**Background**

A wholesaler of pool equipment supplies dealers who sell a corded, tracked robotic pool cleaner under their own names and repair it themselves. It scrubs and filters floor, walls and waterline. The wholesaler takes 20,000 a year and reopens the price every year. This is a middle-priced product: cost matters, but so do returns for leaks. The maker is a plastics moulder with a small machine shop.

**Goals**

- Serve pools up to 14 x 6 m, travelling at 12.5 m/min, and brush the whole floor once within 30 minutes.
- Turn on the spot, and climb walls to the waterline.
- Filter at least 17 m³/h with clean filters, and hold 2.5 litres or 1 kg of debris.
- Let the owner empty the filters from above, without tools and without turning the machine over.
- Let a dealer change the cable without opening any sealed room.

**Constraints**

- The poolside supply is given: 24 V DC, 200 W at most. So is its 18 m floating cable: 13 mm across, two 2.5 mm² power cores and a signal core, with a plug 22 mm across.
- Packed size at most 600 x 520 x 300 mm; mass at most 13 kg without the cable.
- One person lifts it out of the water by hand. The point of lifting must bear 250 N upward, and most of the water must run out within 10 seconds.
- IP68. It lives in chlorinated or salted water and dries in full sun.
- A 12 mm test finger must not reach the pump's moving parts, with the machine open or shut.
- Tooling money covers one tool per shape, so left and right must share their parts. Assembly is by hand with screwdrivers.

**Design reasoning**

## What the pool asks of the machine

**Lifting.** The hull holds about 11 litres around its contents. With 11.7 kg of machine and some 2 kg of cable, that is about 25 kg, which explains the brief's 250 N.

**Climbing.** The drives must cope with the worst moment at the waterline. I take the whole weight in air: 11.7 kg × 9.81 = 115 N, or 57 N a side.

**Brushing.** 84 m² in 30 minutes at 12.5 m/min needs a strip at least 224 mm wide, before overlap and turns.

**Power.** 200 W at 24 V is 8.3 A for everything.

## Layout: pump in the middle, a filter at each end

The pump stands upright in the centre and blows upward, so its jet presses the machine onto floor or wall. Filters stand fore and aft of it, tracks run along both sides, and split brush rollers lie across both ends.

| Choice | Taken | Alternative | Why it loses |
|---|---|---|---|
| Track | 700 mm loop between the rollers | Loop round both roller ends, 2 × 396 + 2π × 46 ≈ 1,080 mm | An uncorded band half as long again stretches half as much again, and would want a tensioner |
| Roller drive | Gears from the road wheels | Own motors | More shaft seals, and the supply is already used to 8.1 A |
| Sealing | One box for three motors and board: lid, three shafts, socket = 5 sealed openings | A can for each motor and one for the board | Three cans with lid, shaft and cable, plus a board can with lid and four cables = 14 openings |
| Filters | Two upright tents, lifted out | Flat filter under the floor | The owner must turn over 11.7 kg |
| Trim | Hollow flotation ring | None | 1.7 kg would hang on the wall, against 8.5 N of jet |

## Staying on the wall

The ring lifts about 1.2 kg, the air in the motor unit 2.1 kg and the handle's domes 0.3 kg. All else floods and weighs about 4.1 kg in water, leaving 0.5 kg, or 5 N. At 20 m³/h the 68 mm duct runs at 1.53 m/s, and the jet presses with 5.56 kg/s × 1.53 m/s = 8.5 N. The tracks then need a friction of 0.6 from the jet alone; suction under the hull helps. At full load the pump has only 22 V and the jet 8.5 × (22 / 24)² = 7.1 N, which asks a friction of 0.7.

## Pump and filters

The five-blade impeller has a pitch of 65 mm. At 2,800 rpm it would pass 3.0 m/s through 3,020 mm², or 33 m³/h, without slip. I expect 19 to 20 m³/h. The motor gives 0.35 N m, about 103 W at the shaft at 24 V. At full load the cable leaves it 22 V, so it runs at about 2,570 rpm and passes 17.4 to 18.3 m³/h.

Each filter is a felt tent on a moulded frame. Together they hold 2 × 6,200 mm² × 270 mm ≈ 3.3 litres, behind about 0.14 m² of open windows. A flap keeps the dirt in when a filter is lifted.

The test finger is 12 mm thick, but its tip starts at 4 mm and widens by 14°, so the guards near the blades must be closer than 12 mm. Forty fins at the pump's inlet leave 4.1 mm between them; twenty would leave 9.6 mm and let the tip 25 mm in. Two rings as tall as the outlet vanes leave gaps of 6.8 mm; a single ring would leave 10.7 mm and let the tip 29 mm down, where the blades lie 20 mm down.

## Two drives, four half rollers

Each side has its own gearmotor, so the machine turns on the spot. The sprocket's pitch radius is 25.5 mm, so 78 rpm gives 12.5 m/min. The gearmotors are wound to reach that at 21 V, which is what cable and bridges leave them at full load; a 24 V winding would give 10.9 m/min at best. The same current then yields an eighth less torque, and the controller holds 78 rpm when there are more volts.

| | Needed | Available |
|---|---|---|
| Torque at each sprocket | 57 N × 25.5 mm = 1.5 N m, plus brushing | 2.2 N m rated, 4.4 N m peak |
| Inner bush at stall | under 175 N on 14 × 6 mm, so 2.1 MPa at most | a polymer bearing made to run wet |
| Transfer gear's post at stall | 560 N × 7.8 mm / 120 mm³ ≈ 36 MPa | ASA, about 45 MPa |

The last row assumes that one held roller takes the whole 4.4 N m. Without the ribs round the post its lever would be 19 mm and it would break. The controller ends a stall after 2 s.

The gear train turns the rollers at 39 rpm. The fins, 53 mm from the axis, move at 216 mm/s against the track's 208, so brushes and tracks hardly fight.

The track is moulded 1.6 % short for its tension. A shroud 0.8 mm outside the lugs stops the 2.5 mm teeth from jumping the sprocket.

## Keeping water out

Each motor is screwed to an aluminium housing that sits on the motor's pilot, so its two lip seals run true on the shaft. The housing also leads heat into the water. The lid's 3 mm O-ring lies in a 2.4 mm groove, a squeeze of one fifth. A tang with 0.3 mm of play on each face joins each gearmotor to its wet shaft, so ribs stiffen the hull against suction that would lift the unit out of line.

## Handle

Two arms and a 23 mm square PVC bar form the handle. The bar sees 250 N × 224 mm / 4 over 1,750 mm³, or 8 MPa. The pivot links' 13 × 6 mm necks see 125 N, 1.6 MPa in tension; bending comes on top. Two knobs clamp the pivots, and the handle folds flat. Each pivot slides 18 mm either way in its slot block, and moving one skews the handle.

## Materials and processes

At 20,000 a year nearly every shape repays a mould.

| Pieces | Material | Process | What it asks of the shape |
|---|---|---|---|
| Hull, carriers, duct, roller tubes | ABS | Injection moulding | Draft; slides for ports and lugs |
| Lid, outlet ring, lock collar, side covers, handle shells, knobs | ASA, for the sun | Injection moulding | Leaning steps where mould halves meet |
| Flotation ring | PP | Two mouldings, welded | One seam all round |
| Filter trays, frames | PP | Injection moulding | Slides for the tray's latches |
| Motor box, its lid, impeller, pivot links | PP-GF30 | Injection moulding | Box lands milled square, socket hole drilled |
| Sprockets, wheels, gears, end caps, spacers, link pins, slot blocks | Acetal | Injection moulding | Teeth along the pull |
| Tracks; brushes | TPU; TPE | Injection moulding | Brush blades strip from slides |
| Seal housings | Aluminium 6061-T6 | Turned, milled, hard anodised | Square bar |
| Drive shafts; axles | Stainless 316 | Turned and milled; sawn and faced | Bright bar |
| Filter bags; flaps; intake seals | Felt; silicone; foam | Die cut; bags sewn | Flat blanks |
| Grip bar; floats | PVC; foam | Sawn and drilled; expanded in a mould | Straight bar; a flat underside where the mould parts |
| Board; heat plate; flap strips | FR4; aluminium 5052-H32; stainless 316 | Four-layer board; stamped | Flat blanks |

Motors, lip seals, bushes, O-rings, socket, plug and stainless screws are bought.

## Current and cable

The pump takes at most 5 A and each drive 1.5 A rated. The board stops the drives at 3.1 A together; the controller takes that as its sign to slow the pump, and only then lets them have more. The cable enters between ring and side cover, is clamped on three ribs and ends in a plug on the sealed box. The leads from the box's lid have loops long enough to plug them with that lid beside the box.

## Assembly and service

1. Build the motor unit and close it on its O-ring.
2. Fit intake seals, drain flaps and carriers to the hull, then the motor unit, cable and flotation ring.
3. Fit one side's track and cover, push in axles and rollers from the other side, and close that side.
4. Fit the handle, filters and lid.

The owner loosens both knobs, folds the handle, turns the outlet ring 45°, and lifts off the lid and both filters.

## Check against the brief

| Target | Verdict |
|---|---|
| 12.5 m/min | Met below full load. At full load the cable's 0.25 Ω × 8.1 A takes 2 V and a bridge's 0.57 Ω × 1.5 A takes 0.9 V, which leaves 21.1 V, and the gearmotors reach 78 rpm at 21 V; fuse, shunt and warm copper are still to be added, and the winding changed if they take more than that 0.1 V |
| Floor in 30 min | 335 mm brushed gives 20 min without overlap; path to be tested. The fins reach over the spacer to within 2 mm of each other, as fins that end with their sleeves would leave an 11 mm strip unbrushed in each pass; whether they also sweep the last 2 mm is to be tested |
| Turn on the spot | Met: independent sides give 2 × 86 N × 0.18 m = 31 N m at rated torque, and 13.5 N of trim and jet, 0.26 m out, resist with 3.5 N m at a friction of 1 |
| Climb to the waterline | Not shown: the friction needed, 0.6 to 0.7, rises as the front leaves the water and loses lift. That rise is to be worked out and the wet grip tested; if the tracks slip, trim or jet must change |
| 17 m³/h | 19 to 20 expected at 24 V, and 17.4 to 18.3 at the 22 V that the cable leaves at full load; to be tested at 22 V with the pump's close guards in place, once the losses behind this estimate are worked out |
| 2.5 litres, 1 kg | Volume met, 3.3 litres; climbing with 1 kg to be tested, but the jet alone, which dirt weakens, then asks a friction of at least 11 / 8.5 = 1.3, or 11 / 7.1 = 1.5 at full load. Question to the buyer: may it do the walls first, with empty filters? |
| Filters from above, no tools | Met |
| Cable change | The sealed box stays shut. The side cover must come off, as it leaves only 15 mm under the ring; the plug's way out is to be tested |
| 200 W | Met in steady running by nominal values only: 8.1 A rated, and just under 8.3 A with both drives at their limit and the pump slowed to 2.4 A. With the pump still at full speed, 2 × 2.9 + 5 = 10.8 A would be too much, so the board stops the drives at 3.1 A until it has slowed: 3.1 + 5 + 0.1 for the board = 8.2 A. That moment is to be tested. The current limits' spread is to be worked out, and the limits lowered if it exceeds the 1 to 3 % in hand |
| Packed size | The folded machine is 525 x 458 x 258 mm, inside 600 x 520 x 300; room for carton and coiled cable isn't shown, and the packing is to be drawn |
| 13 kg | Met: 11.7 kg |
| 250 N lift | Bar met: 8 MPa, where rigid PVC yields at about 50. The bending in the links' necks is to be worked out, then arms and pivots to be tested |
| Drains in 10 s | Twelve slots, 4,700 mm²; to be tested with their flaps |
| IP68, pool water, sun | To be tested. Question to the buyer: what depth and how long for IP68? |
| Test finger | Met by the sum, also with lid and filters out: in the outlet's 6.8 mm gaps the tip sticks after 2 + (6.8 − 4) / (2 × tan 7°) = 13 mm, and the blades lie 20 mm down; in the inlet's 4.1 mm gaps it sticks after 2 mm, and they are 6 mm away. To be tested with the finger itself |
| Shared left and right parts | Met: the same slot block serves both of the handle's pivots, where a plain bush on one side would need a tool of its own. How firmly two sliding pivots hold is to be tested |
| Assembly with screwdrivers | Missed in part: locknuts, pressed seals and the bonded collar need more. Question to the buyer: are spanners, a hand press and glue allowed? |
| Cost | Not costed |

Weak spots still open:

- A load of wet sand adds about 6 N on the wall, more than the trim itself. Unless the buyer lets it do the walls first, trim and jet must be reworked.
- The uncorded track stretches about 3.5 % at rated pull. If it then meshes badly, it needs a stiffer TPU or cords.
- The gear posts have little in hand at stall, before notches and repeated stalls are counted. They need more thickness or a lower current limit.

design.py (build123d, millimetres) builds the pieces and their assembly, and ends with product, the parts list, where each made piece names the folder of its shop programs. Its other words: bodies: what moves as one, the first standing still; joins: how the copies of a body hold; joints: a tree, each at 0 in the pose drawn; after: joints that move first; holds_by: the pair that keeps a setting, or hand, or load; couples: gears, screws, belts and cables; rolls: how it runs on the floor; cables: drawn only; order: each copy with the way it comes from, and how far; show: about six seconds of the product at work; comes_out: pulls right out; along: threaded on before the wire is fixed; limbs: a latch, tab or flap that bends as part of its piece; yearly: how many are made in a year; spec: the ratings, loads, sizes and flows of such a product; drives: what moves each axis; tools: tool points with their payload. Part 1 of 3:

FILE: design.py
"""Tracked pool cleaner. x is the direction of travel, the cable side is -y.

Pieces of the side drives and rollers are drawn with x along the robot, y up and z as the distance from its middle plane.
Pieces of the handle are drawn from the pivot axis, upright.
"""
import math
from bisect import bisect
from functools import cache
from itertools import accumulate, product as pairs

from build123d import *


WALL = 3
DRAFT = 0.6
SLOPE = math.tan(math.radians(DRAFT))
COVE, SMALL_COVE, RIB_COVE = WALL / 2, 1.25, 0.75   # inside corners of mouldings: between walls, thinner walls, and at ribs
SHUT_OFF = math.tan(math.radians(5))                # the lean of edges and steps along which a mould's halves meet
GATE_FLAT = 0.5                                     # the gate's stub stands on a flat this deep
BOTH = (1, -1)
PILOT, CLEAR, BOSS = 3.3, 4.5, 9                    # for 4.2 tapping screws
SMALL_PILOT, SMALL_CLEAR, SMALL_BOSS = 2.7, 3.8, 7  # for 3.5 tapping screws

# Hull
HULL_Y, HULL_CORNER = 165, 34
FLOOR_Z, RIM_Z = 20, 175
FLOOR_TOP = FLOOR_Z + WALL
HULL_LEVELS = [(FLOOR_Z, 130), (70, 135), (122, 172), (RIM_Z, 180)]  # height, half length
SIDE_WALL = 4.5                                     # at the floor; it thins upward by the draft
ARCH_TOP, ARCH_R = 223.5, 244
HULL_RIB_Y = (-85, 0, 85)
INTAKE_X, INTAKE, INTAKE_TOP, INTAKE_LIP = 99, (22, 150), 34, 11
SPIGOT_WALL, SPONGE, SPONGE_GAP = 2.5, 4, 2.8       # the sponge ring round each spigot, and its width in the filter tray
FLOOR_RIB_X, FLOOR_RIB_T, FLOOR_RIB_TOP = 36, 1.8, 47  # two ribs from wall to wall, under the motor unit
BRACE_T, BRACE_TOP, BRACE_REACH = 1.2, 120, (28, 4)  # they climb the side walls, and stand this far off them at the foot and at the top
DRAIN_BAR, DRAIN, DRAIN_Y = 5, (8, 50), (-60, 0, 60)  # a row of drains on either side of each rib
DRAIN_SCREW_X, FLAP_SCREW_Y = 17, (-60, 0, 60)
FLAP, STRIP, STRIP_T = (44, 176, 1.5), (10, 140), 1.5
LUG_X, LUG_Y, LEDGE_Z, LUG_W, LUG_T = 104, 176, 160.5, 30, 3.5
PIVOT_Z, SLOT, BLOCK_SCREW_X = 210, (50, 15), 41
CHEEK_Y, CHEEK_Z, SCREW_RECESS = 166.5, 186, 11     # the side walls are thicker where the handle hangs
NUT_SEAT = 158                                      # where the pivot nuts bear in the slot blocks
CABLE_D, CABLE_Z, GROMMET_HOLE = 13, 158, 23        # the hole passes the cable's plug

# Lid and outlet
LID_Y, LID_EDGE = 167, 34
LID_CROWN = [(0, 237), (50, 236), (95, 232), (128, 225), (149, 213), (167, 194), (181, RIM_Z)]
LID_SAG, LID_HOLE, LID_SEAT_Z, LID_NECK = 1, 94, 237.5, 5
LID_RIB_Y, LID_RIB_X, LID_RIB_H = 78, 64, 7
SHORT_RIB_X, SHORT_RIB_Y = 35, (58, 120)
VENTS, VENT_D, VENT_R = 4, 2.5, 51                  # under the outlet ring
LID_TAB_Z, LID_TAB_W, LID_PLAY = 207, 12, 0.6       # tabs inside the side walls
ARROW_R, ARROW_START, ARROW_SPAN = 76, -18, 38
TICK_R, TICK_ANGLES = 66, (24, 90)
OUTLET_R, OUTLET_TOP_R, OUTLET_TOP, OUTLET_MOUTH = 55.5, 52, 258, 47
OUTLET_FLUTES, SPOKES, GRILLE_Z = 8, 14, 241
DUCT_BORE, DUCT_D, DUCT_TOP = 68, 74, 239
LOCK_Z, LOCK_TURN, LOCK_LUG, LOCK_R, LOCK_PLAY = 232.2, 45, 16, 40.5, 0.7  # bayonet
LOCK_RAMP = (5, 1.5)                                # length and rise of the lead-in under each lug
LOCK_CORD, LOCK_GAP = 2, 1.65                       # the O-ring that keeps it from turning

# Flotation ring: its crest line, and its section (inside, outside, seam height, above, below) at three places
RING_X, RING_Y, RING_CORNER = 200, 203, 78
RING_END, RING_BEND, RING_SIDE = (17, 28, 164, 25, 12), (17, 26, 164, 20, 13), (16, 19, 176, 20, 11)
RING_RISE, SCOOP, SCOOP_DEPTH = 122, 52, 8
RING_HOLE_X, RING_HOLE_Y, RING_HOLE = 62, 68, 4.4
RING_FULL, RING_WALL = (2.3, 2.6), 3.5
RING_LAND, RING_LAND_X = 1.5, 108                   # depth and half length of the flat along each raised side

# Handle: inner point, outer point, share of the depth that is dark, half width, side draft; from the foot to the grip
HANDLE_LEAN = 4.5
HANDLE_ROWS = [
    (172, 12, 187, 12, 0.55, 11, 0.30), (173, 29, 196, 29, 0.60, 13, 0.34), (185, 50, 207, 50, 0.58, 15, 0.34),
    (193, 75, 214, 75, 0.52, 17, 0.26), (194, 100, 218, 100, 0.50, 19, 0.20), (191, 138, 222, 142, 0.52, 23, 0.18),
    (186, 167, 225, 184, 0.54, 26, 0.16), (180, 185, 227, 222, 0.55, 29, 0.12), (173, 196, 222, 261, 0.62, 30, 0.08),
    (162, 204, 188, 273, 0.54, 30, 0.06), (143, 209, 141, 274, 0.51, 30, 0.08), (118, 211, 100, 269, 0.47, 29, 0.16),
    (92, 213, 57, 248, 0.42, 26, 0.30)]
HANDLE_WALL, HANDLE_FULL = 2.6, (2.8, 4.5)
FACET = ((57, 248.5), (112, 271.5))                 # the flat on each shoulder that runs down to the grip
SEAM_TAB_ROWS, SEAM_TAB = (4, 8, 11), 3             # tabs of the frame that reach this far into the shoulder
GRIP_PIN, GRIP_PIN_Y, GRIP_CATCH = (4, 26), 100, 0.8  # the shoulder snaps over both ends of this spring pin
PANEL_TOP, PANEL_FOOT = (240, 18), (71, 7)          # height and radius of each round end
PANEL_Y, PANEL_DEPTH = 222, 1.2
ARM_SCREWS = ((96, 202), (178, 205))                # height, and where the head bears
GRIP_Z, GRIP, GRIP_HALF = 230, 30, 42
GRIP_BAR, GRIP_BAR_HALF, GRIP_SCREW_Y = 23, 142, (112, 134)
FLOAT_Y, FLOAT_Z, FLOAT_SLOT = 100, 242, (4, 54)    # its inner end, its flat underside, and the slots for the shoulder's legs
LINK_Y, LINK_W, LINK_PIN_Z, TONGUE = (168, 181), 22, 29, (177.5, 182, 13)
TONGUE_ROOT, EYE_D, EYE_Y, PIN_HEAD = 176, 20, 171.6, 13
KNOB_D, KNOB_L, KNOB_FLUTES = 21, 31, 10

# Rollers
ROLLER_X, BRUSH_R = 198, 53
ROLLER_Z = BRUSH_R
SLEEVE_R, SLEEVE_Z, FINS, BLADES = 35, (5.5, 174), 12, 10
BLADE_L, BLADE_R, BLADE_ANGLE = 17, 51, 45
FIN_START, FIN_END = 1, 169                         # the fins reach over the spacer, almost to the middle plane
TUBE_R = 31                                         # at the small end
AXLE_D, AXLE_HALF, AXLE_PLAY, AXLE_CHAMFER, RUN = 10, 212.5, 0.5, 1, 0.3
FLANGE_R, CAP_R, SPACER_R, SPACER_T = 36.5, 30, 37, 10
END_RIBS, END_ROOT, END_TIP, RIB_T = 8, 22, 33, 4
FLOOD_HOLES, FLOOD_D, FLOOD_R = 6, 12, 22.4         # they reach the tube's bore, so that no air stays in it

# Side drive
COVER_Y, COVER_EDGE, COVER_LOW, COVER_TOP, COVER_END = 218, 186, 27, 96, 207
HUMP_TOP, HUMP_R, NOSE_R, NOSE_Y = 159, 146, 26.5, 207
WHEEL_AT, IDLER_AT, DRIVE_Z = (102, 45), (62, 101), 106
POST_D, POST_END, POST_PILOT = 12, 203, 2.5         # the posts reach this far into the cover's cups
CUP_SLOT = 1.2                                      # the cups are slots, this much longer than wide, that point at the drive shaft
CARRIER_T, CARRIER_END, CARRIER_SCREWS = 2.5, 120, ((55, 48), (90, 106))
CARRIER_FACE = HULL_Y + CARRIER_T
TRACK_Z, TRACK_PITCH, BAND, TOOTH_H, LUG_H = (168.5, 186.5), 10, 3, 2.5, 5.3
TRACK_TEETH, TRACK_STRETCH = 70, 1                  # the track is drawn as moulded, this far into all five wheels: 1.6 % short, for 40 N of pretension
SHROUD_GAP, SHROUD_SPAN = 0.8, 100                  # the carrier's shroud leaves the track too little room to jump a tooth of the sprocket
SPROCKET_TEETH, WHEEL_TEETH, IDLER_R = 16, 24, 17.5
SPROCKET_R, WHEEL_R = (n * TRACK_PITCH / math.tau for n in (SPROCKET_TEETH, WHEEL_TEETH))
WHEEL_FLANGE = WHEEL_R + 1.3
GEAR_Z, GEAR_CENTRES, LEAD_IN = (190, 202.5), (46, 52.5), 1  # the transfer gear's distance from road wheel and roller; the chamfer on all tooth ends
GEAR_POST, GEAR_POST_Z = 10.5, (193.7, 204)
GEAR_RIB_T, GEAR_RIB_X, CUP_D = 2.2, 4.6, 16.4      # the ribs that hold that post, and the cover's cups that they run into
# Flanks of a tooth along x: straight from the hub, then an arc through the last three points. Pinion and end wheel's ribs both roll on the gear.
GEAR_TEETH, GEAR_ROOT, GEAR_TIP, GEAR_FLANK = 6, 17, 29.5, [(19.1, 4.2), (22.1, 6.9), (26, 5.9), (29.5, 3.7)]
PINION_TEETH, PINION_ROOT, PINION_TIP, PINION_FLANK = 6, 15.5, 28, [(19, 3.7), (24, 4.1), (28, 2.5)]
SHAFT_D, SHAFT_Z, SHAFT_FLATS, JOURNAL_D, TANG, TANG_SLOT = 14, (152, 213), 11, 8, 5, 5.6
INNER_BUSH, OUTER_BUSH, BUSH_T = (SHAFT_D, 22, 6), (JOURNAL_D, 15, 10), 1  # bore, flange and length, to ISO 3547
HUB_Z, END_PLAY = (168.8, 198.5), 0.3               # the sprocket's hub, between the flanges of the bushes
CROSS_PIN, CROSS_PIN_Z = (3, 18), 194

# Sealed motor unit
BOX, BOX_CORNER, BOX_FLOOR, BOX_TOP, BOX_WALL = (80, 266), 10, 50, 138, 3.5
BOX_FLANGE, CORD, GROOVE = (117, 300), 3, (3.9, 2.4)
BOX_COVE, GROOVE_COVE = BOX_WALL / 2, 0.6
BOX_SCREWS = [(sx * 52, sy * y) for sx, sy, y in pairs(BOTH, BOTH, (25, 75, 120))] + [(sx * 24, sy * 145) for sx, sy in pairs(BOTH, BOTH)]
BOX_FEET = [(sx * 26, sy * 112) for sx, sy in pairs(BOTH, BOTH)]
MOTOR_FACE, MOTOR_PCD, MOTOR_TIP = 125, 35, 160.5   # face of a 42 mm gearbox
PUMP_FACE, MOTOR_SHAFT, MOTOR_PILOT = 170, 8, (25, 2)  # the 57 mm pump motor has the same shaft, pilot and holes
SEAL_D, SEAL_T, SEAT_DEPTH = 16, 7, 16.5            # two 8 x 16 x 7 lip seals on each shaft, with grease between them
HOUSING_FLATS, HOUSING_CORNERS, HOUSING_T = 40, 52, 7.4  # the seal housing's square flange
HOUSING_D, HOUSING_L, HOUSING_BORE, HOUSING_THREAD = 25, 24, 10, (1.5, 11)  # its neck is M25 x 1.5
HEAD_D, HEAD_SEAT = 8.5, 4                          # counterbores for the motor's M4 screws
PORT_D, PORT_FACE, PORT_CORD, PORT_RECESS = 35, 14, 2.5, (29, 4)  # the boss round the neck, measured from the motor's face, and its O-ring
BOARD, BOARD_T, BOARD_Z, BOARD_SCREW = (70, 176), 1.6, BOX_FLOOR + 10.5, (30, 82)
DESICCANT_Y = 68
BOARD_POSTS = [(sx * BOARD_SCREW[0], sy * BOARD_SCREW[1]) for sx, sy in pairs(BOTH, (1, 0, -1))]
HEAT_PLATE, PLATE_T, DOME, DOME_TOP = (74, 184), 2, (80, 124), 184
SOCKET_HOLE, SOCKET_L, PLUG_D, PLUG_L = 20.2, 16, 22, 44
SOCKET_GASKET, SOCKET_SEAT = (20, 29, 1.5), 1.25    # the flat gasket under the socket's collar, and its squeezed thickness
DUCT_Z, DUCT_SCREW, VANES, VANE_Z = 200, (28, 40), 6, 221
GUARD_FINS, GUARD_RINGS = 40, (18.5, 26.7)          # they stop the thin tip of a test finger: fins at the inlet, rings of these radii among the vanes
IMPELLER_Z, IMPELLER_R, IMPELLER_BLADES, IMPELLER_PITCH = (202, 219), 33.3, 5, 65  # the blades lie just above the duct's lip
CLAMP_Y, CLAMP_SCREW, CLAMP_RIBS, CLAMP_BITE = 130, 17, (-5.5, 0, 5.5), 2

# Filters
FILTER_X, FILTER_BASE, CREST_R, FILTER_TOP = 93, (54, 276), 13, 220.5  # the lid's ribs lie on the felt and hold the filter down
COLLAR_TOP, KNEE_R, FRAME_WALL, HOOPS = 54, 20, 2.4, 6
BAG_T, BAG_HEM, BAG_SQUEEZE = 1.5, 26.5, 0.3
STUD_Z, STUD_D, STUD_Y = 44, 6, (-111, -37, 37, 111)  # the hem is hooked on these studs, and the tray's wall keeps it there
LATCH_W, LATCH_Z, LATCH_CATCH, TAB_W, TAB_TOP = 16, (40, 44.5), 0.8, 26, 60
TRAY_FLOOR, TRAY_TOP, TRAY_WALL, FLAP_Z, FLAP_SCREW_X = 25.5, 48, 2, 40, -15


# Shapes that the pieces share


def polar(r, angle):
    return r * math.cos(math.radians(angle)), r * math.sin(math.radians(angle))


def bearing_of(a, b):
    return math.degrees(math.atan2(b[1] - a[1], b[0] - a[0]))


def quad(x, y):
    return [(sx * x, sy * y) for sx, sy in pairs(BOTH, BOTH)]


def at(spots, shape):
    return [Pos(spot) * shape for spot in spots]


def half_section(*profile):
    """A face in the plane XZ, from (radius, z) corners; a third size rounds its corner."""
    face = Face(Wire.make_polygon([(r, 0, z) for r, z, *_ in profile]))
    for r, z, size in (corner for corner in profile if len(corner) > 2):
        face = face.fillet_2d(size, [face.vertices().sort_by_distance((r, 0, z))[0]])
    return face


def turned(*profile):
    """A body of revolution about z."""
    return Solid.revolve(half_section(*profile), 360, Axis.Z)


def rod(d, z0, z1):
    return turned((0, z0), (d / 2, z0), (d / 2, z1), (0, z1))


def peg(d, root, tip, slope=SLOPE):
    """A drafted boss or core pin along z that is d across at its tip."""
    return turned((0, root), (d / 2 + slope * abs(tip - root), root), (d / 2, tip), (0, tip))


def outline(w, l, r, z, x=0, y=0):
    """A rectangle with round corners, lying at height z."""
    a, b = w / 2 - r, l / 2 - r
    if not r:
        return Wire.make_polygon([(x + a, y + b, z), (x - a, y + b, z), (x - a, y - b, z), (x + a, y - b, z)])
    arcs = [[Vector(x + cx, y + cy, z) + Vector(*polar(r, 90 * k + t)) for t in (0, 45, 90)] for k, (cx, cy) in enumerate(((a, b), (-a, b), (-a, -b), (a, -b)))]
    return Wire([e for p, q in zip(arcs, arcs[1:] + arcs[:1]) for e in (Edge.make_three_point_arc(*p), Edge.make_line(p[2], q[0]))])


def pad(w, l, r, root, tip, x=0, y=0, slope=SLOPE):
    """A drafted rib, pad or pocket along z that is w by l at its tip."""
    grow = slope * abs(tip - root)
    return Solid.make_loft([outline(w + 2 * grow, l + 2 * grow, r and r + grow, root, x, y), outline(w, l, r, tip, x, y)], ruled=True)


def slab(w, l, r, z0, z1, x=0, y=0):
    return Solid.extrude(Face(outline(w, l, r, z0, x, y)), (0, 0, z1 - z0))


def long_hole(travel, *rims):
    """A slot along x, through (width, z) rims."""
    def rim(d, z):
        ends = [[Vector(x, 0, z) + Vector(*polar(d / 2, way + t)) for t in (-90, 0, 90)] for x, way in ((travel / 2, 0), (-travel / 2, 180))]
        return Wire([e for p, q in zip(ends, ends[::-1]) for e in (Edge.make_three_point_arc(*p), Edge.make_line(p[2], q[0]))])
    return Solid.make_loft([rim(*size) for size in rims], ruled=True)


def edges_at(shape, z):
    return [e for e in shape.edges() if all(abs((e @ t).Z - z) < 0.01 for t in (0, 0.5, 1))]


def rounded(shape, z, r):
    """The shape with its edges at that height rounded."""
    return shape.fillet(r, edges_at(shape, z))


def coved(r, z, *shapes):
    """Walls, ribs or bosses that stand on the plane at z, with their roots rounded."""
    floor = slab(600, 600, 0, z, z - math.copysign(1, shapes[0].center().Z - z))
    body = floor.fuse(*shapes)
    return body.fillet(r, [e for e in edges_at(body, z) if (e @ 0.5 - Vector(0, 0, z)).length < 299]) - floor


def hexagon(flats, root, tip):
    rims = [(flats + 2 * SLOPE * abs(tip - root), root), (flats, tip)]
    return Solid.make_loft([Wire.make_polygon([(*polar(f / math.sqrt(3), 60 * k), z) for k in range(6)]) for f, z in rims], ruled=True)


def side(sign):
    """Carries a piece of the side drive to the left (1) or right (-1) side."""
    return Rot(0, 0, 90 + 90 * sign) * Location(Plane.XZ)


def blend(rows, count):
    """Rows at even steps, on smooth curves through the given ones."""
    steps = [max(math.dist(a[:2], b[:2]), math.dist(a[2:4], b[2:4])) for a, b in zip(rows, rows[1:])]
    rates = [[(v - u) / h for u, v in zip(a, b)] for a, b, h in zip(rows, rows[1:], steps)]
    slopes = [rates[0], *([2 * p * q / (p + q) if p * q > 0 else 0 for p, q in zip(a, b)] for a, b in zip(rates, rates[1:])), rates[-1]]
    starts, out = [0, *accumulate(steps)], []
    for i in range(count):
        s = starts[-1] * i / (count - 1)
        k = min(bisect(starts, s), len(steps)) - 1
        t, h = (s - starts[k]) / steps[k], steps[k]
        out.append([(1 + 2 * t) * (1 - t) ** 2 * a + t * (1 - t) ** 2 * h * p + t * t * (3 - 2 * t) * b + t * t * (t - 1) * h * q
                    for a, b, p, q in zip(rows[k], rows[k + 1], slopes[k], slopes[k + 1])])
    return out


def vault(foot, across, up, back, ahead, high, full, lean):
    """Half a section, from one edge of a seam over the crest to the other. full: 2 is an ellipse, 6 nearly square; lean is the draft at the seam."""
    fine = []
    for k in range(201):
        c, s = math.cos(k * math.pi / 200), math.sin(k * math.pi / 200) * (0 < k < 200)
        rise = s ** (2 / full)
        fine.append(foot + across * (((ahead if c > 0 else back) - lean * high * rise) * math.copysign(abs(c) ** (2 / full), c)) + up * (high * rise))
    run = [0, *accumulate((b - a).length for a, b in zip(fine, fine[1:]))]
    spots = [(bisect(run, s := run[-1] * k / 14) - 1, s) for k in range(1, 14)]
    points = [fine[0], *(fine[i] + (fine[i + 1] - fine[i]) * ((s - run[i]) / (run[i + 1] - run[i])) for i, s in spots), fine[-1]]
    ways = [(up * way - across * lean).normalized() * (run[-1] / 14) for way in BOTH]
    return Edge.make_spline(points, ways, parameters=list(range(15)), scale=False)


def shut(edge):
    return Wire([edge, Edge.make_line(edge @ 1, edge @ 0)])


def ease(t):
    t = min(max(t, 0), 1)
    return t * t * (3 - 2 * t)


# Hull, lid and outlet

SPIGOT = (INTAKE[0] + 2 * SPIGOT_WALL, INTAKE[1] + 2 * SPIGOT_WALL, 4 + SPIGOT_WALL)


def inner_side(z):
    """Distance of the side wall's inner face from the middle plane."""
    return HULL_Y - SIDE_WALL + SLOPE * (z - FLOOR_TOP)


def hull_body(wall=0.0):
    """The tub, taken up past the arch; with a wall, the room inside it."""
    share = wall / WALL
    levels = [(FLOOR_Z + wall, HULL_LEVELS[0][1] + wall / 10)] + [(z + wall / 3, x) for z, x in HULL_LEVELS[1:]] + [(ARCH_TOP + 5, HULL_LEVELS[-1][1] + 1)]
    return Solid.make_loft([outline(2 * (x - 1.1 * wall), 2 * (HULL_Y + share * (inner_side(z) - HULL_Y)), HULL_CORNER - wall, z) for z, x in levels], ruled=True)


def under_rim():
    """All that lies under the seam between hull and lid."""
    with BuildPart() as room:
        with BuildSketch(Plane.XZ):
            with Locations((0, RIM_Z)):
                Rectangle(600, 240, align=(Align.CENTER, Align.MAX))
            with Locations((0, ARCH_TOP - ARCH_R)):
                Circle(ARCH_R)
        extrude(amount=300, both=True)
    return room.part


def hull_ports(s):
    """The holes in one side wall: drive shaft, carrier screws, handle pivot and slot block; on the right also the cable."""
    holes = [(0, DRIVE_Z, 22.2)] + [(k * x, z, CLEAR) for k in BOTH for x, z in CARRIER_SCREWS]
    holes += [(k * BLOCK_SCREW_X, PIVOT_Z, SMALL_CLEAR) for k in BOTH] + ([(0, CABLE_Z, GROMMET_HOLE)] if s < 0 else [])
    w, h = SLOT
    cuts = [Pos(x, z) * peg(d, CHEEK_Y + 1, HULL_Y - 5) for x, z, d in holes] + [pad(w + 0.2, h + 0.2, h / 2 - 0.5, CHEEK_Y + 1, HULL_Y - 5, 0, PIVOT_Z)]
    cuts += [Pos(k * BLOCK_SCREW_X, PIVOT_Z) * peg(SCREW_RECESS, CHEEK_Y + 1, HULL_Y) for k in BOTH]
    return [side(s) * cut for cut in cuts]


def hull_room():
    """The room inside the hull. Ribs and braces make one frame of floor and side walls, so that the pump's suction can't lift the motor unit out of line with the drive shafts."""
    rims = [(BRACE_T + 2 * SLOPE * (BRACE_TOP - z), HULL_Y - inner_side(z) + reach, z) for z, reach in zip((FLOOR_TOP, BRACE_TOP), BRACE_REACH)]
    brace = Solid.make_loft([outline(t, 2 * deep, 0, z) for t, deep, z in rims], ruled=True)
    with BuildPart() as room:
        add(hull_body(WALL))
        add(at(quad(FLOOR_RIB_X, HULL_Y), brace), mode=Mode.SUBTRACT)
        fillet(edges_at(room.part, FLOOR_TOP), COVE)
        roots = [e for e in room.edges() if abs(abs(e.center().X) - FLOOR_RIB_X) < WALL and e.length > WALL and all(abs(v.Y) > inner_side(v.Z) - 0.01 for v in e.vertices())]
        fillet(roots, RIB_COVE)
        with Locations((FLOOR_RIB_X, 0), (-FLOOR_RIB_X, 0)):
            add(coved(RIB_COVE, FLOOR_TOP, pad(FLOOR_RIB_T, 2 * inner_side(FLOOR_TOP), 0, FLOOR_TOP, FLOOR_RIB_TOP)), mode=Mode.SUBTRACT)
    return room.part


def make_hull():
    (low, near), (high, far), room = *HULL_LEVELS[1:3], hull_room()
    fin = Solid.extrude(Face(Wire.make_polygon([(near - 3, -100, low - 14), (far + 0.8, -100, high + 6), (near - 3, -100, high + 6)])), (0, 200, 0))
    drain_screws = [(s * DRAIN_SCREW_X, y) for s in BOTH for y in FLAP_SCREW_Y]
    drains = [(s * FLOOR_RIB_X + k * (DRAIN_BAR + DRAIN[0]) / 2, y) for s, k, y in pairs(BOTH, BOTH, DRAIN_Y)]
    ledges = [side(s) * Pos(k * LUG_X, LEDGE_Z) for s, k in pairs(BOTH, BOTH)]
    with BuildPart() as hull:
        add(rounded(hull_body(), FLOOR_Z, COVE + WALL))
        add([side(s) * pad(270, 50, 0, HULL_Y, CHEEK_Y, 0, CHEEK_Z + 25, slope=3) for s in BOTH])
        add(under_rim(), mode=Mode.INTERSECT)
        add([Rot(0, 0, turn) * (pad(80, 1.6, 0, high + 8, low - 16, 150, y) & fin) for turn in (0, 180) for y in HULL_RIB_Y])
        add(peg(14, FLOOR_Z, INTAKE_LIP))  # well for the gate
        add([room, peg(8, FLOOR_TOP + 1, INTAKE_LIP + WALL)], mode=Mode.SUBTRACT)
        # intakes with their lips, and the spigots that locate the filters
        with Locations((INTAKE_X, 0), (-INTAKE_X, 0)):
            add([coved(SMALL_COVE, root, pad(*SPIGOT, root, tip)) for root, tip in ((FLOOR_TOP, INTAKE_TOP), (FLOOR_Z, INTAKE_LIP))])
            add([pad(*INTAKE, 4, z, FLOOR_Z) for z in (INTAKE_TOP + 1, INTAKE_LIP - 1)], mode=Mode.SUBTRACT)
        # drains with the bosses for their flaps, and cups for the feet of the motor unit
        cup = turned((BOSS / 2 + 0.2, FLOOR_TOP), (7, FLOOR_TOP), (6.8, FLOOR_TOP + 4), (BOSS / 2 + 0.9, FLOOR_TOP + 4), (BOSS / 2 + 0.3, FLOOR_TOP + 3))
        add(at(drain_screws, peg(SMALL_BOSS, FLOOR_TOP, FLOOR_TOP + 10)) + at(BOX_FEET, cup))
        add(at(drain_screws, peg(SMALL_PILOT, FLOOR_Z, FLOOR_TOP + 8.5)) + at(BOX_FEET, peg(CLEAR, FLOOR_TOP, FLOOR_Z))
            + at(drains, pad(*DRAIN, 3, FLOOR_TOP, FLOOR_Z)), mode=Mode.SUBTRACT)
        # notched ledges for the flotation ring, whose gussets keep the nuts from turning
        gussets = [Solid.make_loft([outline(2.4, 14, 0, HULL_Y, s * 4.8, -9), outline(2, 2, 0, LUG_Y + 4, s * 4.8, -2)], ruled=True) for s in BOTH]
        ledge = pad(20, 3, 0, HULL_Y, LUG_Y + 6, 0, -1.6).fuse(*gussets) - pad(CLEAR, 5, 0, LUG_Y + 7, LUG_Y - 2.5, 0, -1.5)
        add([place * ledge for place in ledges])
        add(hull_ports(1) + hull_ports(-1), mode=Mode.SUBTRACT)
    return hull.part


@cache
def lid_body(wall=0.0):
    """The dome, lofted across the robot: its crown sinks to the hull's arch at both sides."""
    crown = Edge.make_spline([(x, 0, z) for x, z in LID_CROWN], [(1, 0, 0), (0.55, 0, -0.83)])
    land = 4 - wall * 0.8
    span = math.acos(1 - (ARCH_TOP + land - RIM_Z) / (ARCH_R + land))
    flat, half = LID_Y - LID_EDGE, LID_Y - wall
    bends = [(flat + (half - flat) * math.sin(math.radians(a)) / math.sin(math.radians(72)), (math.cos(math.radians(a)) - math.cos(math.radians(72))) / (1 - math.cos(math.radians(72)))) for a in range(0, 73, 12)]
    rows = [(flat * k / 12, 1) for k in range(12)] + bends
    sections = []
    for y, share in [(-y, share) for y, share in rows[:0:-1]] + rows:
        points = []
        for k in range(13):
            t, way = k / 12, crown % (k / 12)
            top = crown @ t - Vector(-way.Z, 0, way.X) * wall - Vector(0, 0, LID_SAG * (y / LID_Y) ** 2 * (1 - t ** 4))
            arch = Vector((ARCH_R + land) * math.sin(span * t), 0, ARCH_TOP - ARCH_R + (ARCH_R + land) * math.cos(span * t))
            points.append(arch + (top - arch) * (share + 0.8 * share * (1 - share) * (1 - t ** 4)) + Vector(0, y, 0))
        points[-1] += (points[-1] - points[-2]) * (0.3 + wall / 20)
        sections.append(shut(Edge.make_spline([Vector(-p.X, p.Y, p.Z) for p in points[:0:-1]] + points, parameters=list(range(25)))))
    return Solid.make_loft(sections)


def make_lid():
    reach, (near, far) = inner_side(LID_TAB_Z) - LID_PLAY, SHORT_RIB_Y
    with BuildPart() as ribs:
        add([pad(2 * (HULL_LEVELS[-1][1] - 4.8), 1, 0, LID_SEAT_Z, RIM_Z - 5, 0, y) for y in (-LID_RIB_Y, 0, LID_RIB_Y)]
            + [pad(1.6, 2 * reach, 0, LID_SEAT_Z, LID_TAB_Z, s * LID_RIB_X) for s in BOTH]
            + [pad(2 * LID_RIB_X, 1.6, 0, LID_SEAT_Z, LID_TAB_Z, 0, s * far) for s in BOTH]
            + [pad(1.6, far - near, 0, LID_SEAT_Z, LID_TAB_Z, x, y) for x, y in quad(SHORT_RIB_X, (near + far) / 2)])
        add(Pos(0, 0, -LID_RIB_H) * lid_body(WALL) & pad(400, 2 * (reach - LID_TAB_W), 0, RIM_Z - 30, LID_SEAT_Z), mode=Mode.SUBTRACT)
        add(lid_body(WALL / 2), mode=Mode.INTERSECT)
    with BuildPart() as arrows:
        with BuildSketch(Plane.XY.offset(LID_SEAT_Z - 12)):
            with BuildLine():
                CenterArc((0, 0), ARROW_R, ARROW_START, ARROW_SPAN)
                CenterArc((0, 0), ARROW_R, ARROW_START + 180, ARROW_SPAN)
            trace(line_width=2.4)
            with PolarLocations(ARROW_R, 2, ARROW_START + ARROW_SPAN):
                Polygon((-4, -1), (4, -1), (0, 9), align=None)
            for angle in TICK_ANGLES:
                with PolarLocations(TICK_R, 2, angle):
                    Rectangle(6, 2.4)
        extrude(amount=14)
        add(Pos(0, 0, 0.6) * lid_body(), mode=Mode.INTERSECT)
    with BuildPart() as lid:
        add(lid_body())
        add(arrows.part)
        add(turned((0, LID_SEAT_Z - 6), (OUTLET_R + 0.5, LID_SEAT_Z - 6), (OUTLET_R - 0.5, LID_SEAT_Z), (0, LID_SEAT_Z)))
        add(lid_body(WALL), mode=Mode.SUBTRACT)
        add(under_rim(), mode=Mode.SUBTRACT)
        add(ribs.part)
        add(peg(LID_HOLE + 5, LID_SEAT_Z - 1, LID_SEAT_Z - LID_NECK))
        add([peg(LID_HOLE, LID_SEAT_Z + 1, LID_SEAT_Z - LID_NECK), peg(LID_HOLE + 12, LID_SEAT_Z - 16, LID_SEAT_Z - LID_NECK)], mode=Mode.SUBTRACT)
        with PolarLocations(VENT_R, VENTS, 45):  # the crown's air leaves by these holes and the grooves in the seat
            add([peg(VENT_D, LID_SEAT_Z, LID_SEAT_Z - LID_NECK), pad(8, VENT_D + 0.5, 1, LID_SEAT_Z + 1, LID_SEAT_Z - 0.8, 2.5)], mode=Mode.SUBTRACT)
    return lid.part


def make_outlet_ring():
    bore, skirt, groove = DUCT_D / 2, LID_HOLE / 2 - 0.4, LID_HOLE / 2 - LOCK_GAP
    crotch, channel = (groove - 2.1, GRILLE_Z + 4.5), [(skirt + 0.2, OUTLET_TOP - 8.5), (OUTLET_TOP_R - 3.9, OUTLET_TOP - 5.5), (OUTLET_TOP_R - 2.3, OUTLET_TOP - 5.5)]
    with BuildPart() as grille:
        spoke = Pos(30, -66) * turned((69, GRILLE_Z), (71, GRILLE_Z), (70.8, OUTLET_TOP), (69.2, OUTLET_TOP)) & slab(46, 30, 0, GRILLE_Z, OUTLET_TOP, 31)
        add([Rot(0, 0, 360 / SPOKES * k) * spoke for k in range(SPOKES)])
        add([turned((30, GRILLE_Z), (32, GRILLE_Z), (31.8, OUTLET_TOP), (30.2, OUTLET_TOP)), peg(22, GRILLE_Z, OUTLET_TOP)])
        with BuildSketch(Plane.XZ):
            with BuildLine():
                Polyline((OUTLET_MOUTH + 1, OUTLET_TOP - 1), (OUTLET_MOUTH + 1, OUTLET_TOP - 3), (bore, GRILLE_Z + 1), (bore, GRILLE_Z), (0, GRILLE_Z), (0, GRILLE_Z + 3.5), (11, GRILLE_Z + 3.5))
                TangentArc((11, GRILLE_Z + 3.5), (OUTLET_MOUTH + 1, OUTLET_TOP - 1), tangent=(1, 0.05))
            make_face()
        revolve(axis=Axis.Z, mode=Mode.INTERSECT)
    with BuildPart() as ring:
        with BuildSketch(Plane.XZ) as section:
            Polygon((OUTLET_R, LID_SEAT_Z), (OUTLET_TOP_R + 1, OUTLET_TOP - 3), (OUTLET_TOP_R - 1, OUTLET_TOP), (OUTLET_MOUTH, OUTLET_TOP), (OUTLET_MOUTH - 1, OUTLET_TOP - 5),
                    (DUCT_BORE / 2 + 1, GRILLE_Z + 1), (DUCT_BORE / 2 + 1, GRILLE_Z), (bore + 1.5, GRILLE_Z), crotch, (groove - 1.9, LOCK_Z),
                    (groove, LOCK_Z), (groove, LOCK_Z + 3), (skirt, LOCK_Z + 3), *channel, (OUTLET_R - 3.6, LID_SEAT_Z), align=None)
            fillet([section.vertices().sort_by_distance(corner)[0] for corner in (crotch, *channel)], 1)
            fillet(section.vertices().group_by(Axis.Y)[-1], 1.5)
        revolve(axis=Axis.Z)
        with PolarLocations(OUTLET_R + 24, OUTLET_FLUTES, 180 / OUTLET_FLUTES):
            add(turned((0, LID_SEAT_Z - 1), (25, LID_SEAT_Z - 1), (28.2, OUTLET_TOP + 1), (0, OUTLET_TOP + 1)), mode=Mode.SUBTRACT)
        add(grille.part)
        # stops for the duct's lugs, and keys for the lock collar
        for angle in (14, -14 - LOCK_TURN):
            with PolarLocations(LOCK_R + 1.3, 2, angle):
                add(pad(5.6, 2.2, 0, GRILLE_Z + 4.7, LOCK_Z))
        with PolarLocations(groove - 1, 2, 60):
            add(pad(1.4, 6, 0, LOCK_Z + 1, LOCK_Z - WALL))
    return ring.part


def make_lock_collar():
    bore, low = DUCT_D / 2 + 0.4, LOCK_Z - WALL
    with BuildPart() as collar:
        add(turned((bore + 1, low), (LID_HOLE / 2 + 5, low), (LID_HOLE / 2 + 5, LOCK_Z), (bore, LOCK_Z), (bore, low + 1)))
        with PolarLocations(LOCK_R - 3, 2, -LOCK_TURN):
            add(pad(7, LOCK_LUG + 1, 0, low, LOCK_Z), mode=Mode.SUBTRACT)
        with PolarLocations(LID_HOLE / 2 - LOCK_GAP - 1, 2, 60):
            add(pad(1.7, 6.3, 0, LOCK_Z, low), mode=Mode.SUBTRACT)
    return collar.part


# Flotation ring: two shells welded at the seam


def ring_row(run):
    """Crest point, outward direction and section at that length along a quarter of the crest line, from the middle of the end."""
    a, b, bend = RING_X - RING_CORNER, RING_Y - RING_CORNER, RING_CORNER * math.pi / 2
    angle = min(max((run - b) / bend, 0), 1) * 90
    out = Vector(*polar(1, angle))
    spot = Vector(a - max(run - b - bend, 0), min(run, b)) + out * RING_CORNER
    end, rise, scoop = 1 - ease((run - 60) / 110), 1 - ease(abs(spot.X) / RING_RISE), 1 - ease((abs(run) / SCOOP - 0.25) / 0.75)
    back, ahead, seam, above, below = (m + (e - m) * end + (s - m) * rise for e, m, s in zip(RING_END, RING_BEND, RING_SIDE))
    return spot + out * (6 * scoop) + Vector(0, 0, seam), out, back + 6 * scoop, ahead - 6 * scoop, above - SCOOP_DEPTH * scoop, below


RING_QUARTER = RING_X + RING_Y + RING_CORNER * (math.pi / 2 - 2)
RING_HOLES = [ring_row(run) for run in (RING_HOLE_Y, RING_Y + RING_CORNER * (math.pi / 4 - 1), RING_QUARTER - RING_HOLE_X)]


def ring_land(wall):
    """All that lies over the flat on a raised side; it follows the crest and runs out at its end."""
    line = []
    for k in range(-1, 11):
        x = RING_LAND_X * k / 9
        spot, *_, above, _ = ring_row(RING_QUARTER - abs(x))
        line.append(Vector(x, RING_Y - 25, spot.Z + above - wall - RING_LAND * (1 - (x / RING_LAND_X) ** 4)))
    corners = [line[-1], line[-1] + Vector(0, 0, 30), line[0] + Vector(0, 0, 30), line[0]]
    return Solid.extrude(Face(Wire([Edge.make_spline(line), *(Edge.make_line(a, b) for a, b in zip(corners, corners[1:]))])), (0, 50, 0))


@cache
def ring_body(way, wall=0.0, count=33):
    """A quarter of the ring above (1) or below (-1) its seam; with a wall, the room inside, which reaches 1 past the seam."""
    sections, up, past = [], Vector(0, 0, way), bool(wall)
    for k in range(-3, count + 3):
        spot, out, back, ahead, above, below = ring_row(RING_QUARTER * (k + 0.5) / count)
        sections.append(shut(vault(spot - up * past, out, up, back - wall, ahead - wall, (above if way > 0 else below) - wall + past, RING_FULL[way < 0], 0.03)))
    body = Solid.make_loft(sections) & Solid.make_box(300, 300, 300)
    return body - ring_land(wall) if way > 0 else body


def make_ring_top():
    with BuildPart() as shell:
        add(ring_body(1))
        add(ring_body(1, RING_WALL), mode=Mode.SUBTRACT)
        # the hollow pegs that enter the lower shell show as holes on top
        add([Pos(spot) * turned((0, -3), (3, -3), (3.4, -2.4), (3.8, above - 2.5), (0, above - 2.5)) for spot, *_, above, _ in RING_HOLES])
        add([Pos(spot) * peg(RING_HOLE - 0.6, above + 2, -0.5) for spot, *_, above, _ in RING_HOLES], mode=Mode.SUBTRACT)
        mirror(about=Plane.XZ)
        mirror(about=Plane.YZ)
    return shell.part


def make_ring_bottom():
    with BuildPart() as shell:
        add(ring_body(-1))
        add(pad(LUG_W, 26, 6, LEDGE_Z, LEDGE_Z + LUG_T, LUG_X, LUG_Y + 6))
        add(ring_body(-1, RING_WALL), mode=Mode.SUBTRACT)
        add(Pos(LUG_X, LUG_Y) * peg(CLEAR, LEDGE_Z + LUG_T, LEDGE_Z), mode=Mode.SUBTRACT)
        add([Pos(spot) * peg(10.4, 1.5 - below, -0.3) for spot, *_, below in RING_HOLES])
        add([Pos(spot) * peg(6.9, 1, RING_WALL + 0.3 - below) for spot, *_, below in RING_HOLES], mode=Mode.SUBTRACT)
        mirror(about=Plane.XZ)
        mirror(about=Plane.YZ)
    return shell.part


# Handle


@cache
def handle_rows(count=30):
    """Seam point, outward direction, depth of the blue and the dark half, half width, side draft, and how much a wall grows where the section lies aslant."""
    rows, out = blend(HANDLE_ROWS, count), []
    for k, (iy, iz, oy, oz, share, wide, lean) in enumerate(rows):
        inner, outer = Vector(0, iy, iz), Vector(0, oy, oz)
        up, deep = (outer - inner).normalized(), (outer - inner).length
        a, b = rows[max(k - 1, 0)], rows[min(k + 1, count - 1)]
        aslant = [1 / Vector(0, b[i] - a[i], b[i + 1] - a[i + 1]).normalized().cross(up).length for i in (2, 0)]
        out.append((inner + up * (deep * share), up, deep * (1 - share), deep * share, wide, lean, aslant))
    return out


def handle_vault(row, way, wall=0.0, past=0.0):
    seam, up, blue, dark, wide, lean, aslant = row
    high = (blue if way > 0 else dark) - wall * aslant[way < 0] + past
    return vault(seam - up * (way * past), Vector(1, 0, 0), up * way, wide - wall, wide - wall, high, HANDLE_FULL[way < 0], lean if way > 0 else 0.06)


@cache
def handle_body(way, wall=0.0):
    """Half of an arm, outside (1) or inside (-1) its seam; with a wall, the room inside, which runs past the seam and both ends."""
    rows, past = list(handle_rows()), max(wall / 2, 0)
    for end, before in ((0, 1), (-1, -2)):
        rows[end] = (rows[end][0] + (rows[end][0] - rows[before][0]).normalized() * (past / 2), *rows[end][1:])
    body = Solid.make_loft([shut(handle_vault(row, way, wall, past)) for row in rows])
    return body - Pos(0, *FACET[0]) * Rot(bearing_of(*FACET), 0, 0) * slab(80, 180, 0, -wall, 20) if way > 0 else body


def on_arm(z):
    """A frame on the arm's middle plane at that height, with its z pointing outward."""
    return Pos(0, 0, z) * Rot(-90, 0, 0)


def teardrop(grow=0.0):
    """The panel's outline, run through the arm's outer face; its upper edge slants as the shoulder leaves its mould."""
    (top, big), (foot, small) = PANEL_TOP, PANEL_FOOT
    rims = []
    for out in (-20, 20):
        tilt = math.degrees(math.asin((big - small) / (top + out - foot)))
        with BuildLine(Plane.XZ.offset(-PANEL_Y - out)) as rim:
            head = CenterArc((0, top + out), big + grow, -tilt, 180 + 2 * tilt)
            toe = CenterArc((0, foot), small + grow, 180 + tilt, 180 - 2 * tilt)
            Line(head @ 1, toe @ 0)
            Line(toe @ 1, head @ 0)
        rims.append(rim.wire())
    return Solid.make_loft(rims, ruled=True)


def arm_windows():
    """Slanted openings in the shoulder, through which the panel's bosses reach the frame."""
    return [Pos(0, arm_face(z) - 2, z) * Rot(-45, 0, 0) * pad(SMALL_BOSS + 1, SMALL_BOSS + 2, 2, 9, -9) for z, _ in ARM_SCREWS]


def across(d, x0, x1):
    """A rod along x, on the axis of the grip bar's pin."""
    return Pos(0, GRIP_PIN_Y, GRIP_Z) * Rot(0, 90, 0) * rod(d, x0, x1)


def make_shoulder():
    inside, draw = GRIP_PIN[1] / 2 - GRIP_CATCH, Pos(0, GRIP_PIN_Y, GRIP_Z) * Rot(-45, 0, 0)
    with BuildPart() as recess:
        add(teardrop(0.15))
        add(handle_body(1, PANEL_DEPTH), mode=Mode.SUBTRACT)
    with BuildPart() as legs:  # they straddle the grip bar and snap over its pin
        add([draw * pad(1.7, 12, 0, 70, -7, s * (inside + 0.8)) for s in BOTH])
        add(handle_body(1, HANDLE_WALL / 2) + slab(40, 50, 0, GRIP_Z - 15, GRIP_Z + 12, 0, GRIP_PIN_Y + 5), mode=Mode.INTERSECT)
        add([across(GRIP_PIN[0] + 0.2, -20, 20), draw * pad(2 * inside - 0.4, 20, 0, -7.5, -3, slope=0.27)], mode=Mode.SUBTRACT)
    with BuildPart() as shell:
        add(handle_body(1))
        add(handle_body(1, HANDLE_WALL), mode=Mode.SUBTRACT)
        add([recess.part.solids().sort_by(Axis.Y)[-1], *arm_windows()], mode=Mode.SUBTRACT)
        add(legs.part)
    return shell.part


def make_arm_panel():
    with BuildPart() as skin:
        add(handle_body(1, -0.5))
        add(teardrop(), mode=Mode.INTERSECT)
        split(bisect_by=Plane.XY.offset(PANEL_FOOT[0] - PANEL_FOOT[1] + GATE_FLAT))
    with BuildPart() as panel:
        add(skin.part)
        add(handle_body(1, PANEL_DEPTH - 0.05), mode=Mode.SUBTRACT)
        for z, y in ARM_SCREWS:
            face = arm_face(z)
            add(on_arm(z) * peg(SMALL_BOSS, face - 0.3, y + 2.2))
            add(on_arm(z) * peg(SMALL_PILOT, y, face - 1.8), mode=Mode.SUBTRACT)
    return panel.part


def arm_face(z):
    """Distance of the arm's outer face from the middle plane at that height."""
    a, b = next((a, b) for a, b in zip(HANDLE_ROWS, HANDLE_ROWS[1:]) if b[3] >= z)
    return a[2] + (b[2] - a[2]) * (z - a[3]) / (b[3] - a[3])

def make_handle_frame():
    seat, tab_rows = GRIP_Z - GRIP_BAR / 2, [(handle_rows()[k][0], handle_rows()[k][4]) for k in SEAM_TAB_ROWS]
    with BuildPart() as bosses:
        for z, y in ARM_SCREWS:
            add(on_arm(z) * peg(12, 175, y + 2.2))
        with Locations([(0, y) for y in GRIP_SCREW_Y]):
            add(peg(13, 200, seat))
        add(on_arm(LINK_PIN_Z) * peg(12, 170, TONGUE[0]))
        for s in BOTH:
            add(on_arm(19) * pad(1.6, 10, 0, 170, TONGUE[1] - 2.5, s * (TONGUE[2] / 2 + 1.05)))
        add([on_arm(seam.Z) * pad(6, 1.5, 0, 170, seam.Y - 1, s * (wide - 4)) for seam, wide in tab_rows for s in BOTH])
        add(handle_body(-1, HANDLE_WALL / 2), mode=Mode.INTERSECT)
    with BuildPart() as tabs:  # they keep the shoulder in line along the seam
        add([on_arm(seam.Z) * pad(5, 1.4, 0, seam.Y - 1.1, seam.Y + SEAM_TAB, s * (wide - 4.4)) for seam, wide in tab_rows for s in BOTH])
        add(handle_body(1, HANDLE_WALL + 0.15), mode=Mode.INTERSECT)
    with BuildPart() as frame:
        add(handle_body(-1))
        add(on_arm(LINK_PIN_Z) * peg(EYE_D, EYE_Y + 6, EYE_Y))
        add(handle_body(-1, HANDLE_WALL), mode=Mode.SUBTRACT)
        add([bosses.part, tabs.part])
        for z, y in ARM_SCREWS:
            add(on_arm(z) * peg(8, 170, y), mode=Mode.SUBTRACT)
            add(on_arm(z) * peg(SMALL_CLEAR, y - 1, y + 3), mode=Mode.SUBTRACT)
        with Locations([(0, y) for y in GRIP_SCREW_Y]):
            add(peg(BOSS, 195, seat - 2.5), mode=Mode.SUBTRACT)
            add(peg(CLEAR, seat - 3, seat + 1), mode=Mode.SUBTRACT)
        add(on_arm(LINK_PIN_Z - 10) * pad(TONGUE[2] + 0.2, 33.6, 6.2, 190, TONGUE[0]), mode=Mode.SUBTRACT)
        add(on_arm(LINK_PIN_Z - 15) * pad(TONGUE[2] + 0.1, 15, 0, TONGUE[0] + 1, TONGUE_ROOT - 0.1), mode=Mode.SUBTRACT)
        add(on_arm(LINK_PIN_Z) * peg(PIN_HEAD + 0.4, 165, 174), mode=Mode.SUBTRACT)
        add(on_arm(LINK_PIN_Z) * peg(7.2, 173, 179), mode=Mode.SUBTRACT)
    return frame.part


def grip_body(wall=0.0, bore=False):
    """Half of the grip: a straight length, and the flare that meets the shoulder."""
    def oval(y, half):
        return Wire([vault(Vector(0, y, GRIP_Z - 2), Vector(1, 0, 0), Vector(0, 0, way), half, half, half + 2 * way, 3.2, 0.03) for way in BOTH])
    row = handle_rows()[-1]
    half, past = GRIP / 2 - wall, Vector(0, bool(wall) / 2, 0)
    mouth = Wire([handle_vault((row[0] + past, *row[1:]), way, wall) for way in BOTH])
    return Solid.make_loft([oval(0, half), oval(GRIP_HALF, half), mouth], ruled=True)


def make_grip():
    with BuildPart() as grip:
        add(grip_body())
        add(grip_body(HANDLE_WALL + 0.8) & slab(80, 100, 0, 190, 270, 0, GRIP_HALF + 62), mode=Mode.SUBTRACT)
        add(on_arm(GRIP_Z) * pad(GRIP_BAR + 0.3, GRIP_BAR + 0.3, 6, 110, 0, slope=0.0175), mode=Mode.SUBTRACT)
        add(Solid.make_loft([outline(2 * HANDLE_ROWS[-1][5] - cut, 200, 0, GRIP_Z - 2 + dz) for cut, dz in ((2.4, -22), (1.8, 0), (2.4, 22))], ruled=True), mode=Mode.INTERSECT)
        mirror(about=Plane.XZ)
    return grip.part


def make_grip_bar():
    with BuildPart() as bar:
        with BuildSketch(Plane.XZ):
            RectangleRounded(GRIP_BAR, GRIP_BAR, 6)
        extrude(amount=GRIP_BAR_HALF, both=True)
        with Locations([(0, s * y) for s in BOTH for y in GRIP_SCREW_Y]):
            Hole(PILOT / 2)
        add([Rot(0, 0, turn) * Pos(0, 0, -GRIP_Z) * across(GRIP_PIN[0], -GRIP_BAR, GRIP_BAR) for turn in (0, 180)], mode=Mode.SUBTRACT)
    return bar.part


def make_float():
    """Fills the dome of a shoulder, so that little air stays there; it lies on the grip bar, with a heel behind the bar's end."""
    (wide, long), top = FLOAT_SLOT, FLOAT_Z + 35
    with BuildPart() as foam:
        add(handle_body(1, HANDLE_WALL + 0.5))
        add(pad(80, 160, 0, FLOAT_Z, top, 0, FLOAT_Y + 81, slope=0.03), mode=Mode.INTERSECT)
        for s in BOTH:
            with Locations((s * GRIP_PIN[1] / 2, FLOAT_Y + long / 2 - 1)):
                add([pad(wide, long + 2, 0, top, FLOAT_Z - 1, slope=0.03), pad(20, long + 3, 0, top, FLOAT_Z + 16, s * 10, slope=0.03)], mode=Mode.SUBTRACT)
        add(pad(18, 14, 2, FLOAT_Z, FLOAT_Z - 6, 0, GRIP_BAR_HALF + 7.3, slope=0.03))
    return foam.part


def make_pivot_link():
    (inner, outer), (back, front, wide) = LINK_Y, TONGUE
    top, boss = HANDLE_ROWS[0][1] - 0.5, LINK_PIN_Z - 6.5
    # the tongue is deepest where it leaves the body, and blends into it
    root = [(0, inner), (top - 0.5, inner), (top, TONGUE_ROOT - 0.5), (top + 0.5, TONGUE_ROOT), (boss - 3, TONGUE_ROOT), (boss, back), (0, back)]
    with BuildPart() as link:
        add(pad(LINK_W - 0.3, 23, 10, inner, outer, 0, 0))
        add(peg(LINK_W - 2, inner, CHEEK_Y))
        add(pad(wide - 0.1, 33, 6, back, front, 0, LINK_PIN_Z - 10))
        add(Solid.extrude(Face(Wire.make_polygon([(-wide, y, z) for y, z in root])), (2 * wide, 0, 0)) & pad(wide - 0.2, 60, 0, back, inner))
        add(peg(KNOB_D + 0.6, front + 1, outer), mode=Mode.SUBTRACT)
        add(peg(16, HULL_Y - 1, outer - 4) - peg(11, outer, HULL_Y - 1), mode=Mode.SUBTRACT)
        add(peg(6.4, HULL_Y - 1, outer + 1), mode=Mode.SUBTRACT)
        with Locations((0, LINK_PIN_Z)):
            add(peg(SMALL_BOSS, front, front + 7))
            add([peg(7.2, back - 1, back + 2.5), peg(SMALL_PILOT, back, front + 8)], mode=Mode.SUBTRACT)
    return link.part


def make_link_pin():
    with BuildPart() as pin:
        add(turned((SMALL_CLEAR / 2, 172.8), (3.5, 172.8), (3.6, 171), (PIN_HEAD / 2 - 0.6, 171), (PIN_HEAD / 2, 171.5), (PIN_HEAD / 2, 174), (3.5, 174), (3.4, TONGUE[0] + 1.9), (3.1, TONGUE[0] + 2.3), (SMALL_CLEAR / 2 + 0.1, TONGUE[0] + 2.3)))
        split(bisect_by=Plane.YZ.offset(PIN_HEAD / 2 - GATE_FLAT), keep=Keep.BOTTOM)
    return pin.part


def make_knob():
    base, top = LINK_Y[1], LINK_Y[1] + KNOB_L
    with BuildPart() as knob:
        add(peg(KNOB_D - 0.4, base, top))
        fillet(knob.edges().filter_by(GeomType.CIRCLE).sort_by(Axis.Z)[-1], 2)
        with PolarLocations(KNOB_D / 2 + 1, KNOB_FLUTES):
            add(peg(4.2, top + 1, base + 3), mode=Mode.SUBTRACT)
        add(hexagon(9.96, top + 1, top - 8), mode=Mode.SUBTRACT)
        add(peg(6.2, base - 1, top - 7), mode=Mode.SUBTRACT)
        add(peg(14.6, base - 1, top - 11) - peg(10.4, top - 10, base - 1), mode=Mode.SUBTRACT)
    return knob.part


def behind_wall():
    """All that lies beyond the side wall's drafted inner face, seen from the pivot."""
    return Solid.extrude(Face(Wire.make_polygon([(-70, v, inner_side(PIVOT_Z + v)) for v in (-20, 20)] + [(-70, 20, 180), (-70, -20, 180)])), (140, 0, 0))


def make_slot_block():
    back = HULL_Y - 14
    with BuildPart() as block:
        add([pad(2 * BLOCK_SCREW_X + 9, 17, 4.5, HULL_Y, HULL_Y - 5), pad(SLOT[0] + 8, 15.5, 3.5, HULL_Y - 5, back)] + at([(s * BLOCK_SCREW_X, 0) for s in BOTH], peg(SMALL_BOSS, HULL_Y - 5, back)))
        add(behind_wall(), mode=Mode.SUBTRACT)
        add(pad(*SLOT, SLOT[1] / 2 - 0.6, HULL_Y - 4, CHEEK_Y))
        # the nut slides in the channel, and the bolt in the slot, to skew the handle
        add(pad(SLOT[0] + 3, 10.3, 1, back - 1, NUT_SEAT), mode=Mode.SUBTRACT)
        add(pad(SLOT[0] - 5, SLOT[1] - 5, 4.5, CHEEK_Y + 1, HULL_Y - 4), mode=Mode.SUBTRACT)
        add(pad(SLOT[0] - 8, 6.4, 3, HULL_Y - 3, HULL_Y - 8), mode=Mode.SUBTRACT)
        with Locations((BLOCK_SCREW_X, 0), (-BLOCK_SCREW_X, 0)):
            add(peg(SMALL_PILOT, HULL_Y, back - 1), mode=Mode.SUBTRACT)
    return block.part


# Rollers


def tube_r(z):
    """Radius of the taper on which the brush sits."""
    return TUBE_R + SLOPE * (z - SLEEVE_Z[0])


def make_brush():
    z0, z1 = SLEEVE_Z
    step, radial, mouth = (FIN_END - z0 - 2) / BLADES, Rot(0, 90, 0), tube_r(z1) + 0.6
    fin = Pos(0, 0, (FIN_START + FIN_END - 0.6) / 2) * radial * pad(FIN_END - 0.6 - FIN_START, 1.2, 0, SLEEVE_R - 1, BRUSH_R, slope=0.03) - peg(2 * SPACER_R + 2, -1, z0 + 1)  # clear of the spacer
    blade = pad(1.3, BLADE_L, 0, SLEEVE_R - 1.2, BLADE_R, slope=0.015)
    row = [Pos(0, 0, z0 + 1 + step * (k + 0.5)) * radial * Rot(0, 0, BLADE_ANGLE * (-1) ** k) * blade for k in range(BLADES)]
    with BuildPart() as brush:
        add(rod(2 * SLEEVE_R, z0, z1))
        add([Rot(0, 0, 360 / FINS * k) * body for k in range(FINS) for body in (Rot(0, 0, 180 / FINS) * fin, *row)])
        # the mouth is eased: it leads the tube in, and clears the stub of the tube's gate
        add(turned((0, z0), (0.978 * tube_r(z0), z0), (0.978 * tube_r(z1 - 6), z1 - 6), (mouth, z1 - 2.5), (mouth + 0.1, z1), (0, z1)), mode=Mode.SUBTRACT)
        with PolarLocations(TUBE_R - 0.5, 3):  # keys
            add(pad(3.6, 3.8, 0, z0, z0 + 8))
    return brush.part


def make_roller_tube():
    z0, z1 = SLEEVE_Z
    web, bore = z0 + 12, AXLE_D / 2 + RUN / 2
    with BuildPart() as tube:
        add(turned((tube_r(z0) - 0.5, z0), (tube_r(z0 + 1), z0 + 1), (tube_r(z1), z1), (tube_r(z1) - 1.6, z1), (tube_r(z1) - 2.5, z1 - 0.8), (tube_r(web) - 2.5, web + 2.5), (8, web + 2.5), (7.9, web + 8),
                   (bore + 0.6, web + 8), (bore, web + 7.4), (bore + 0.2, z0), (7.8, z0), (8, web), (tube_r(z0) - 2.6, web), (tube_r(z0) - 2.4, z0)))
        with PolarLocations(TUBE_R - 1, 3):
            add(pad(8, 4.2, 0, z0 - 1, z0 + 8.3), mode=Mode.SUBTRACT)
        # ribs that the end wheel drives, and holes that let the tube flood
        with BuildPart() as ribs:
            with PolarLocations(TUBE_R - 1.5, 3, 60):
                add(pad(6, 1.2, 0, web + 2, z1 - 1, slope=0.009))
            add(turned((0, web), (tube_r(web) - 1, web), (tube_r(z1) - 1, z1), (0, z1)), mode=Mode.INTERSECT)
        with PolarLocations(FLOOD_R, FLOOD_HOLES, 30):
            add(peg(FLOOD_D, web + 3, web - 1), mode=Mode.SUBTRACT)
    return tube.part


def rib(root, tip, z0, z1):
    """One round-tipped tooth of an end wheel, along x, with a lead-in at its end."""
    def rim(grow, z):
        return outline(tip - root + 4 + 2 * grow, RIB_T - 0.3 + 2 * grow, RIB_T / 2 - 0.3 + grow, z, (tip + root) / 2 - 2.15)
    return Solid.make_loft([rim(0.01 * (z1 - z0), z0), rim(0, z1 - LEAD_IN), rim(-LEAD_IN, z1)], ruled=True)


def make_end_wheel():
    seat, end, bore = SLEEVE_Z[1], GEAR_Z[1], AXLE_D / 2 + RUN / 2
    spigot = tube_r(seat) - 2.5
    with BuildPart() as wheel:
        add(turned((spigot - 2.6, seat - 14), (spigot - 0.7, seat - 14), (spigot - 0.13, seat - 13), (spigot + 0.02, seat, 1), (FLANGE_R, seat), (FLANGE_R, seat + 2), (FLANGE_R - 1, seat + WALL),
                   (END_ROOT + 0.3, seat + WALL, SMALL_COVE), (END_ROOT, end), (END_ROOT - 2.2, end), (END_ROOT - 2.5, seat + WALL, SMALL_COVE), (8.2, seat + WALL, SMALL_COVE), (7.9, end), (bore + 0.3, end),
                   (bore, seat + 0.6), (bore + 0.6, seat), (spigot - 2.8, seat, SMALL_COVE)))
        with PolarLocations(0, END_RIBS):
            add(rib(END_ROOT + 1, END_TIP, seat + WALL, end))
        with PolarLocations(spigot - 1, 3, 60):
            add(pad(8, 1.8, 0, seat - 15, seat), mode=Mode.SUBTRACT)
        with PolarLocations(14, 4, 45):
            add(peg(8, seat + 4, seat - 1), mode=Mode.SUBTRACT)
    return wheel.part
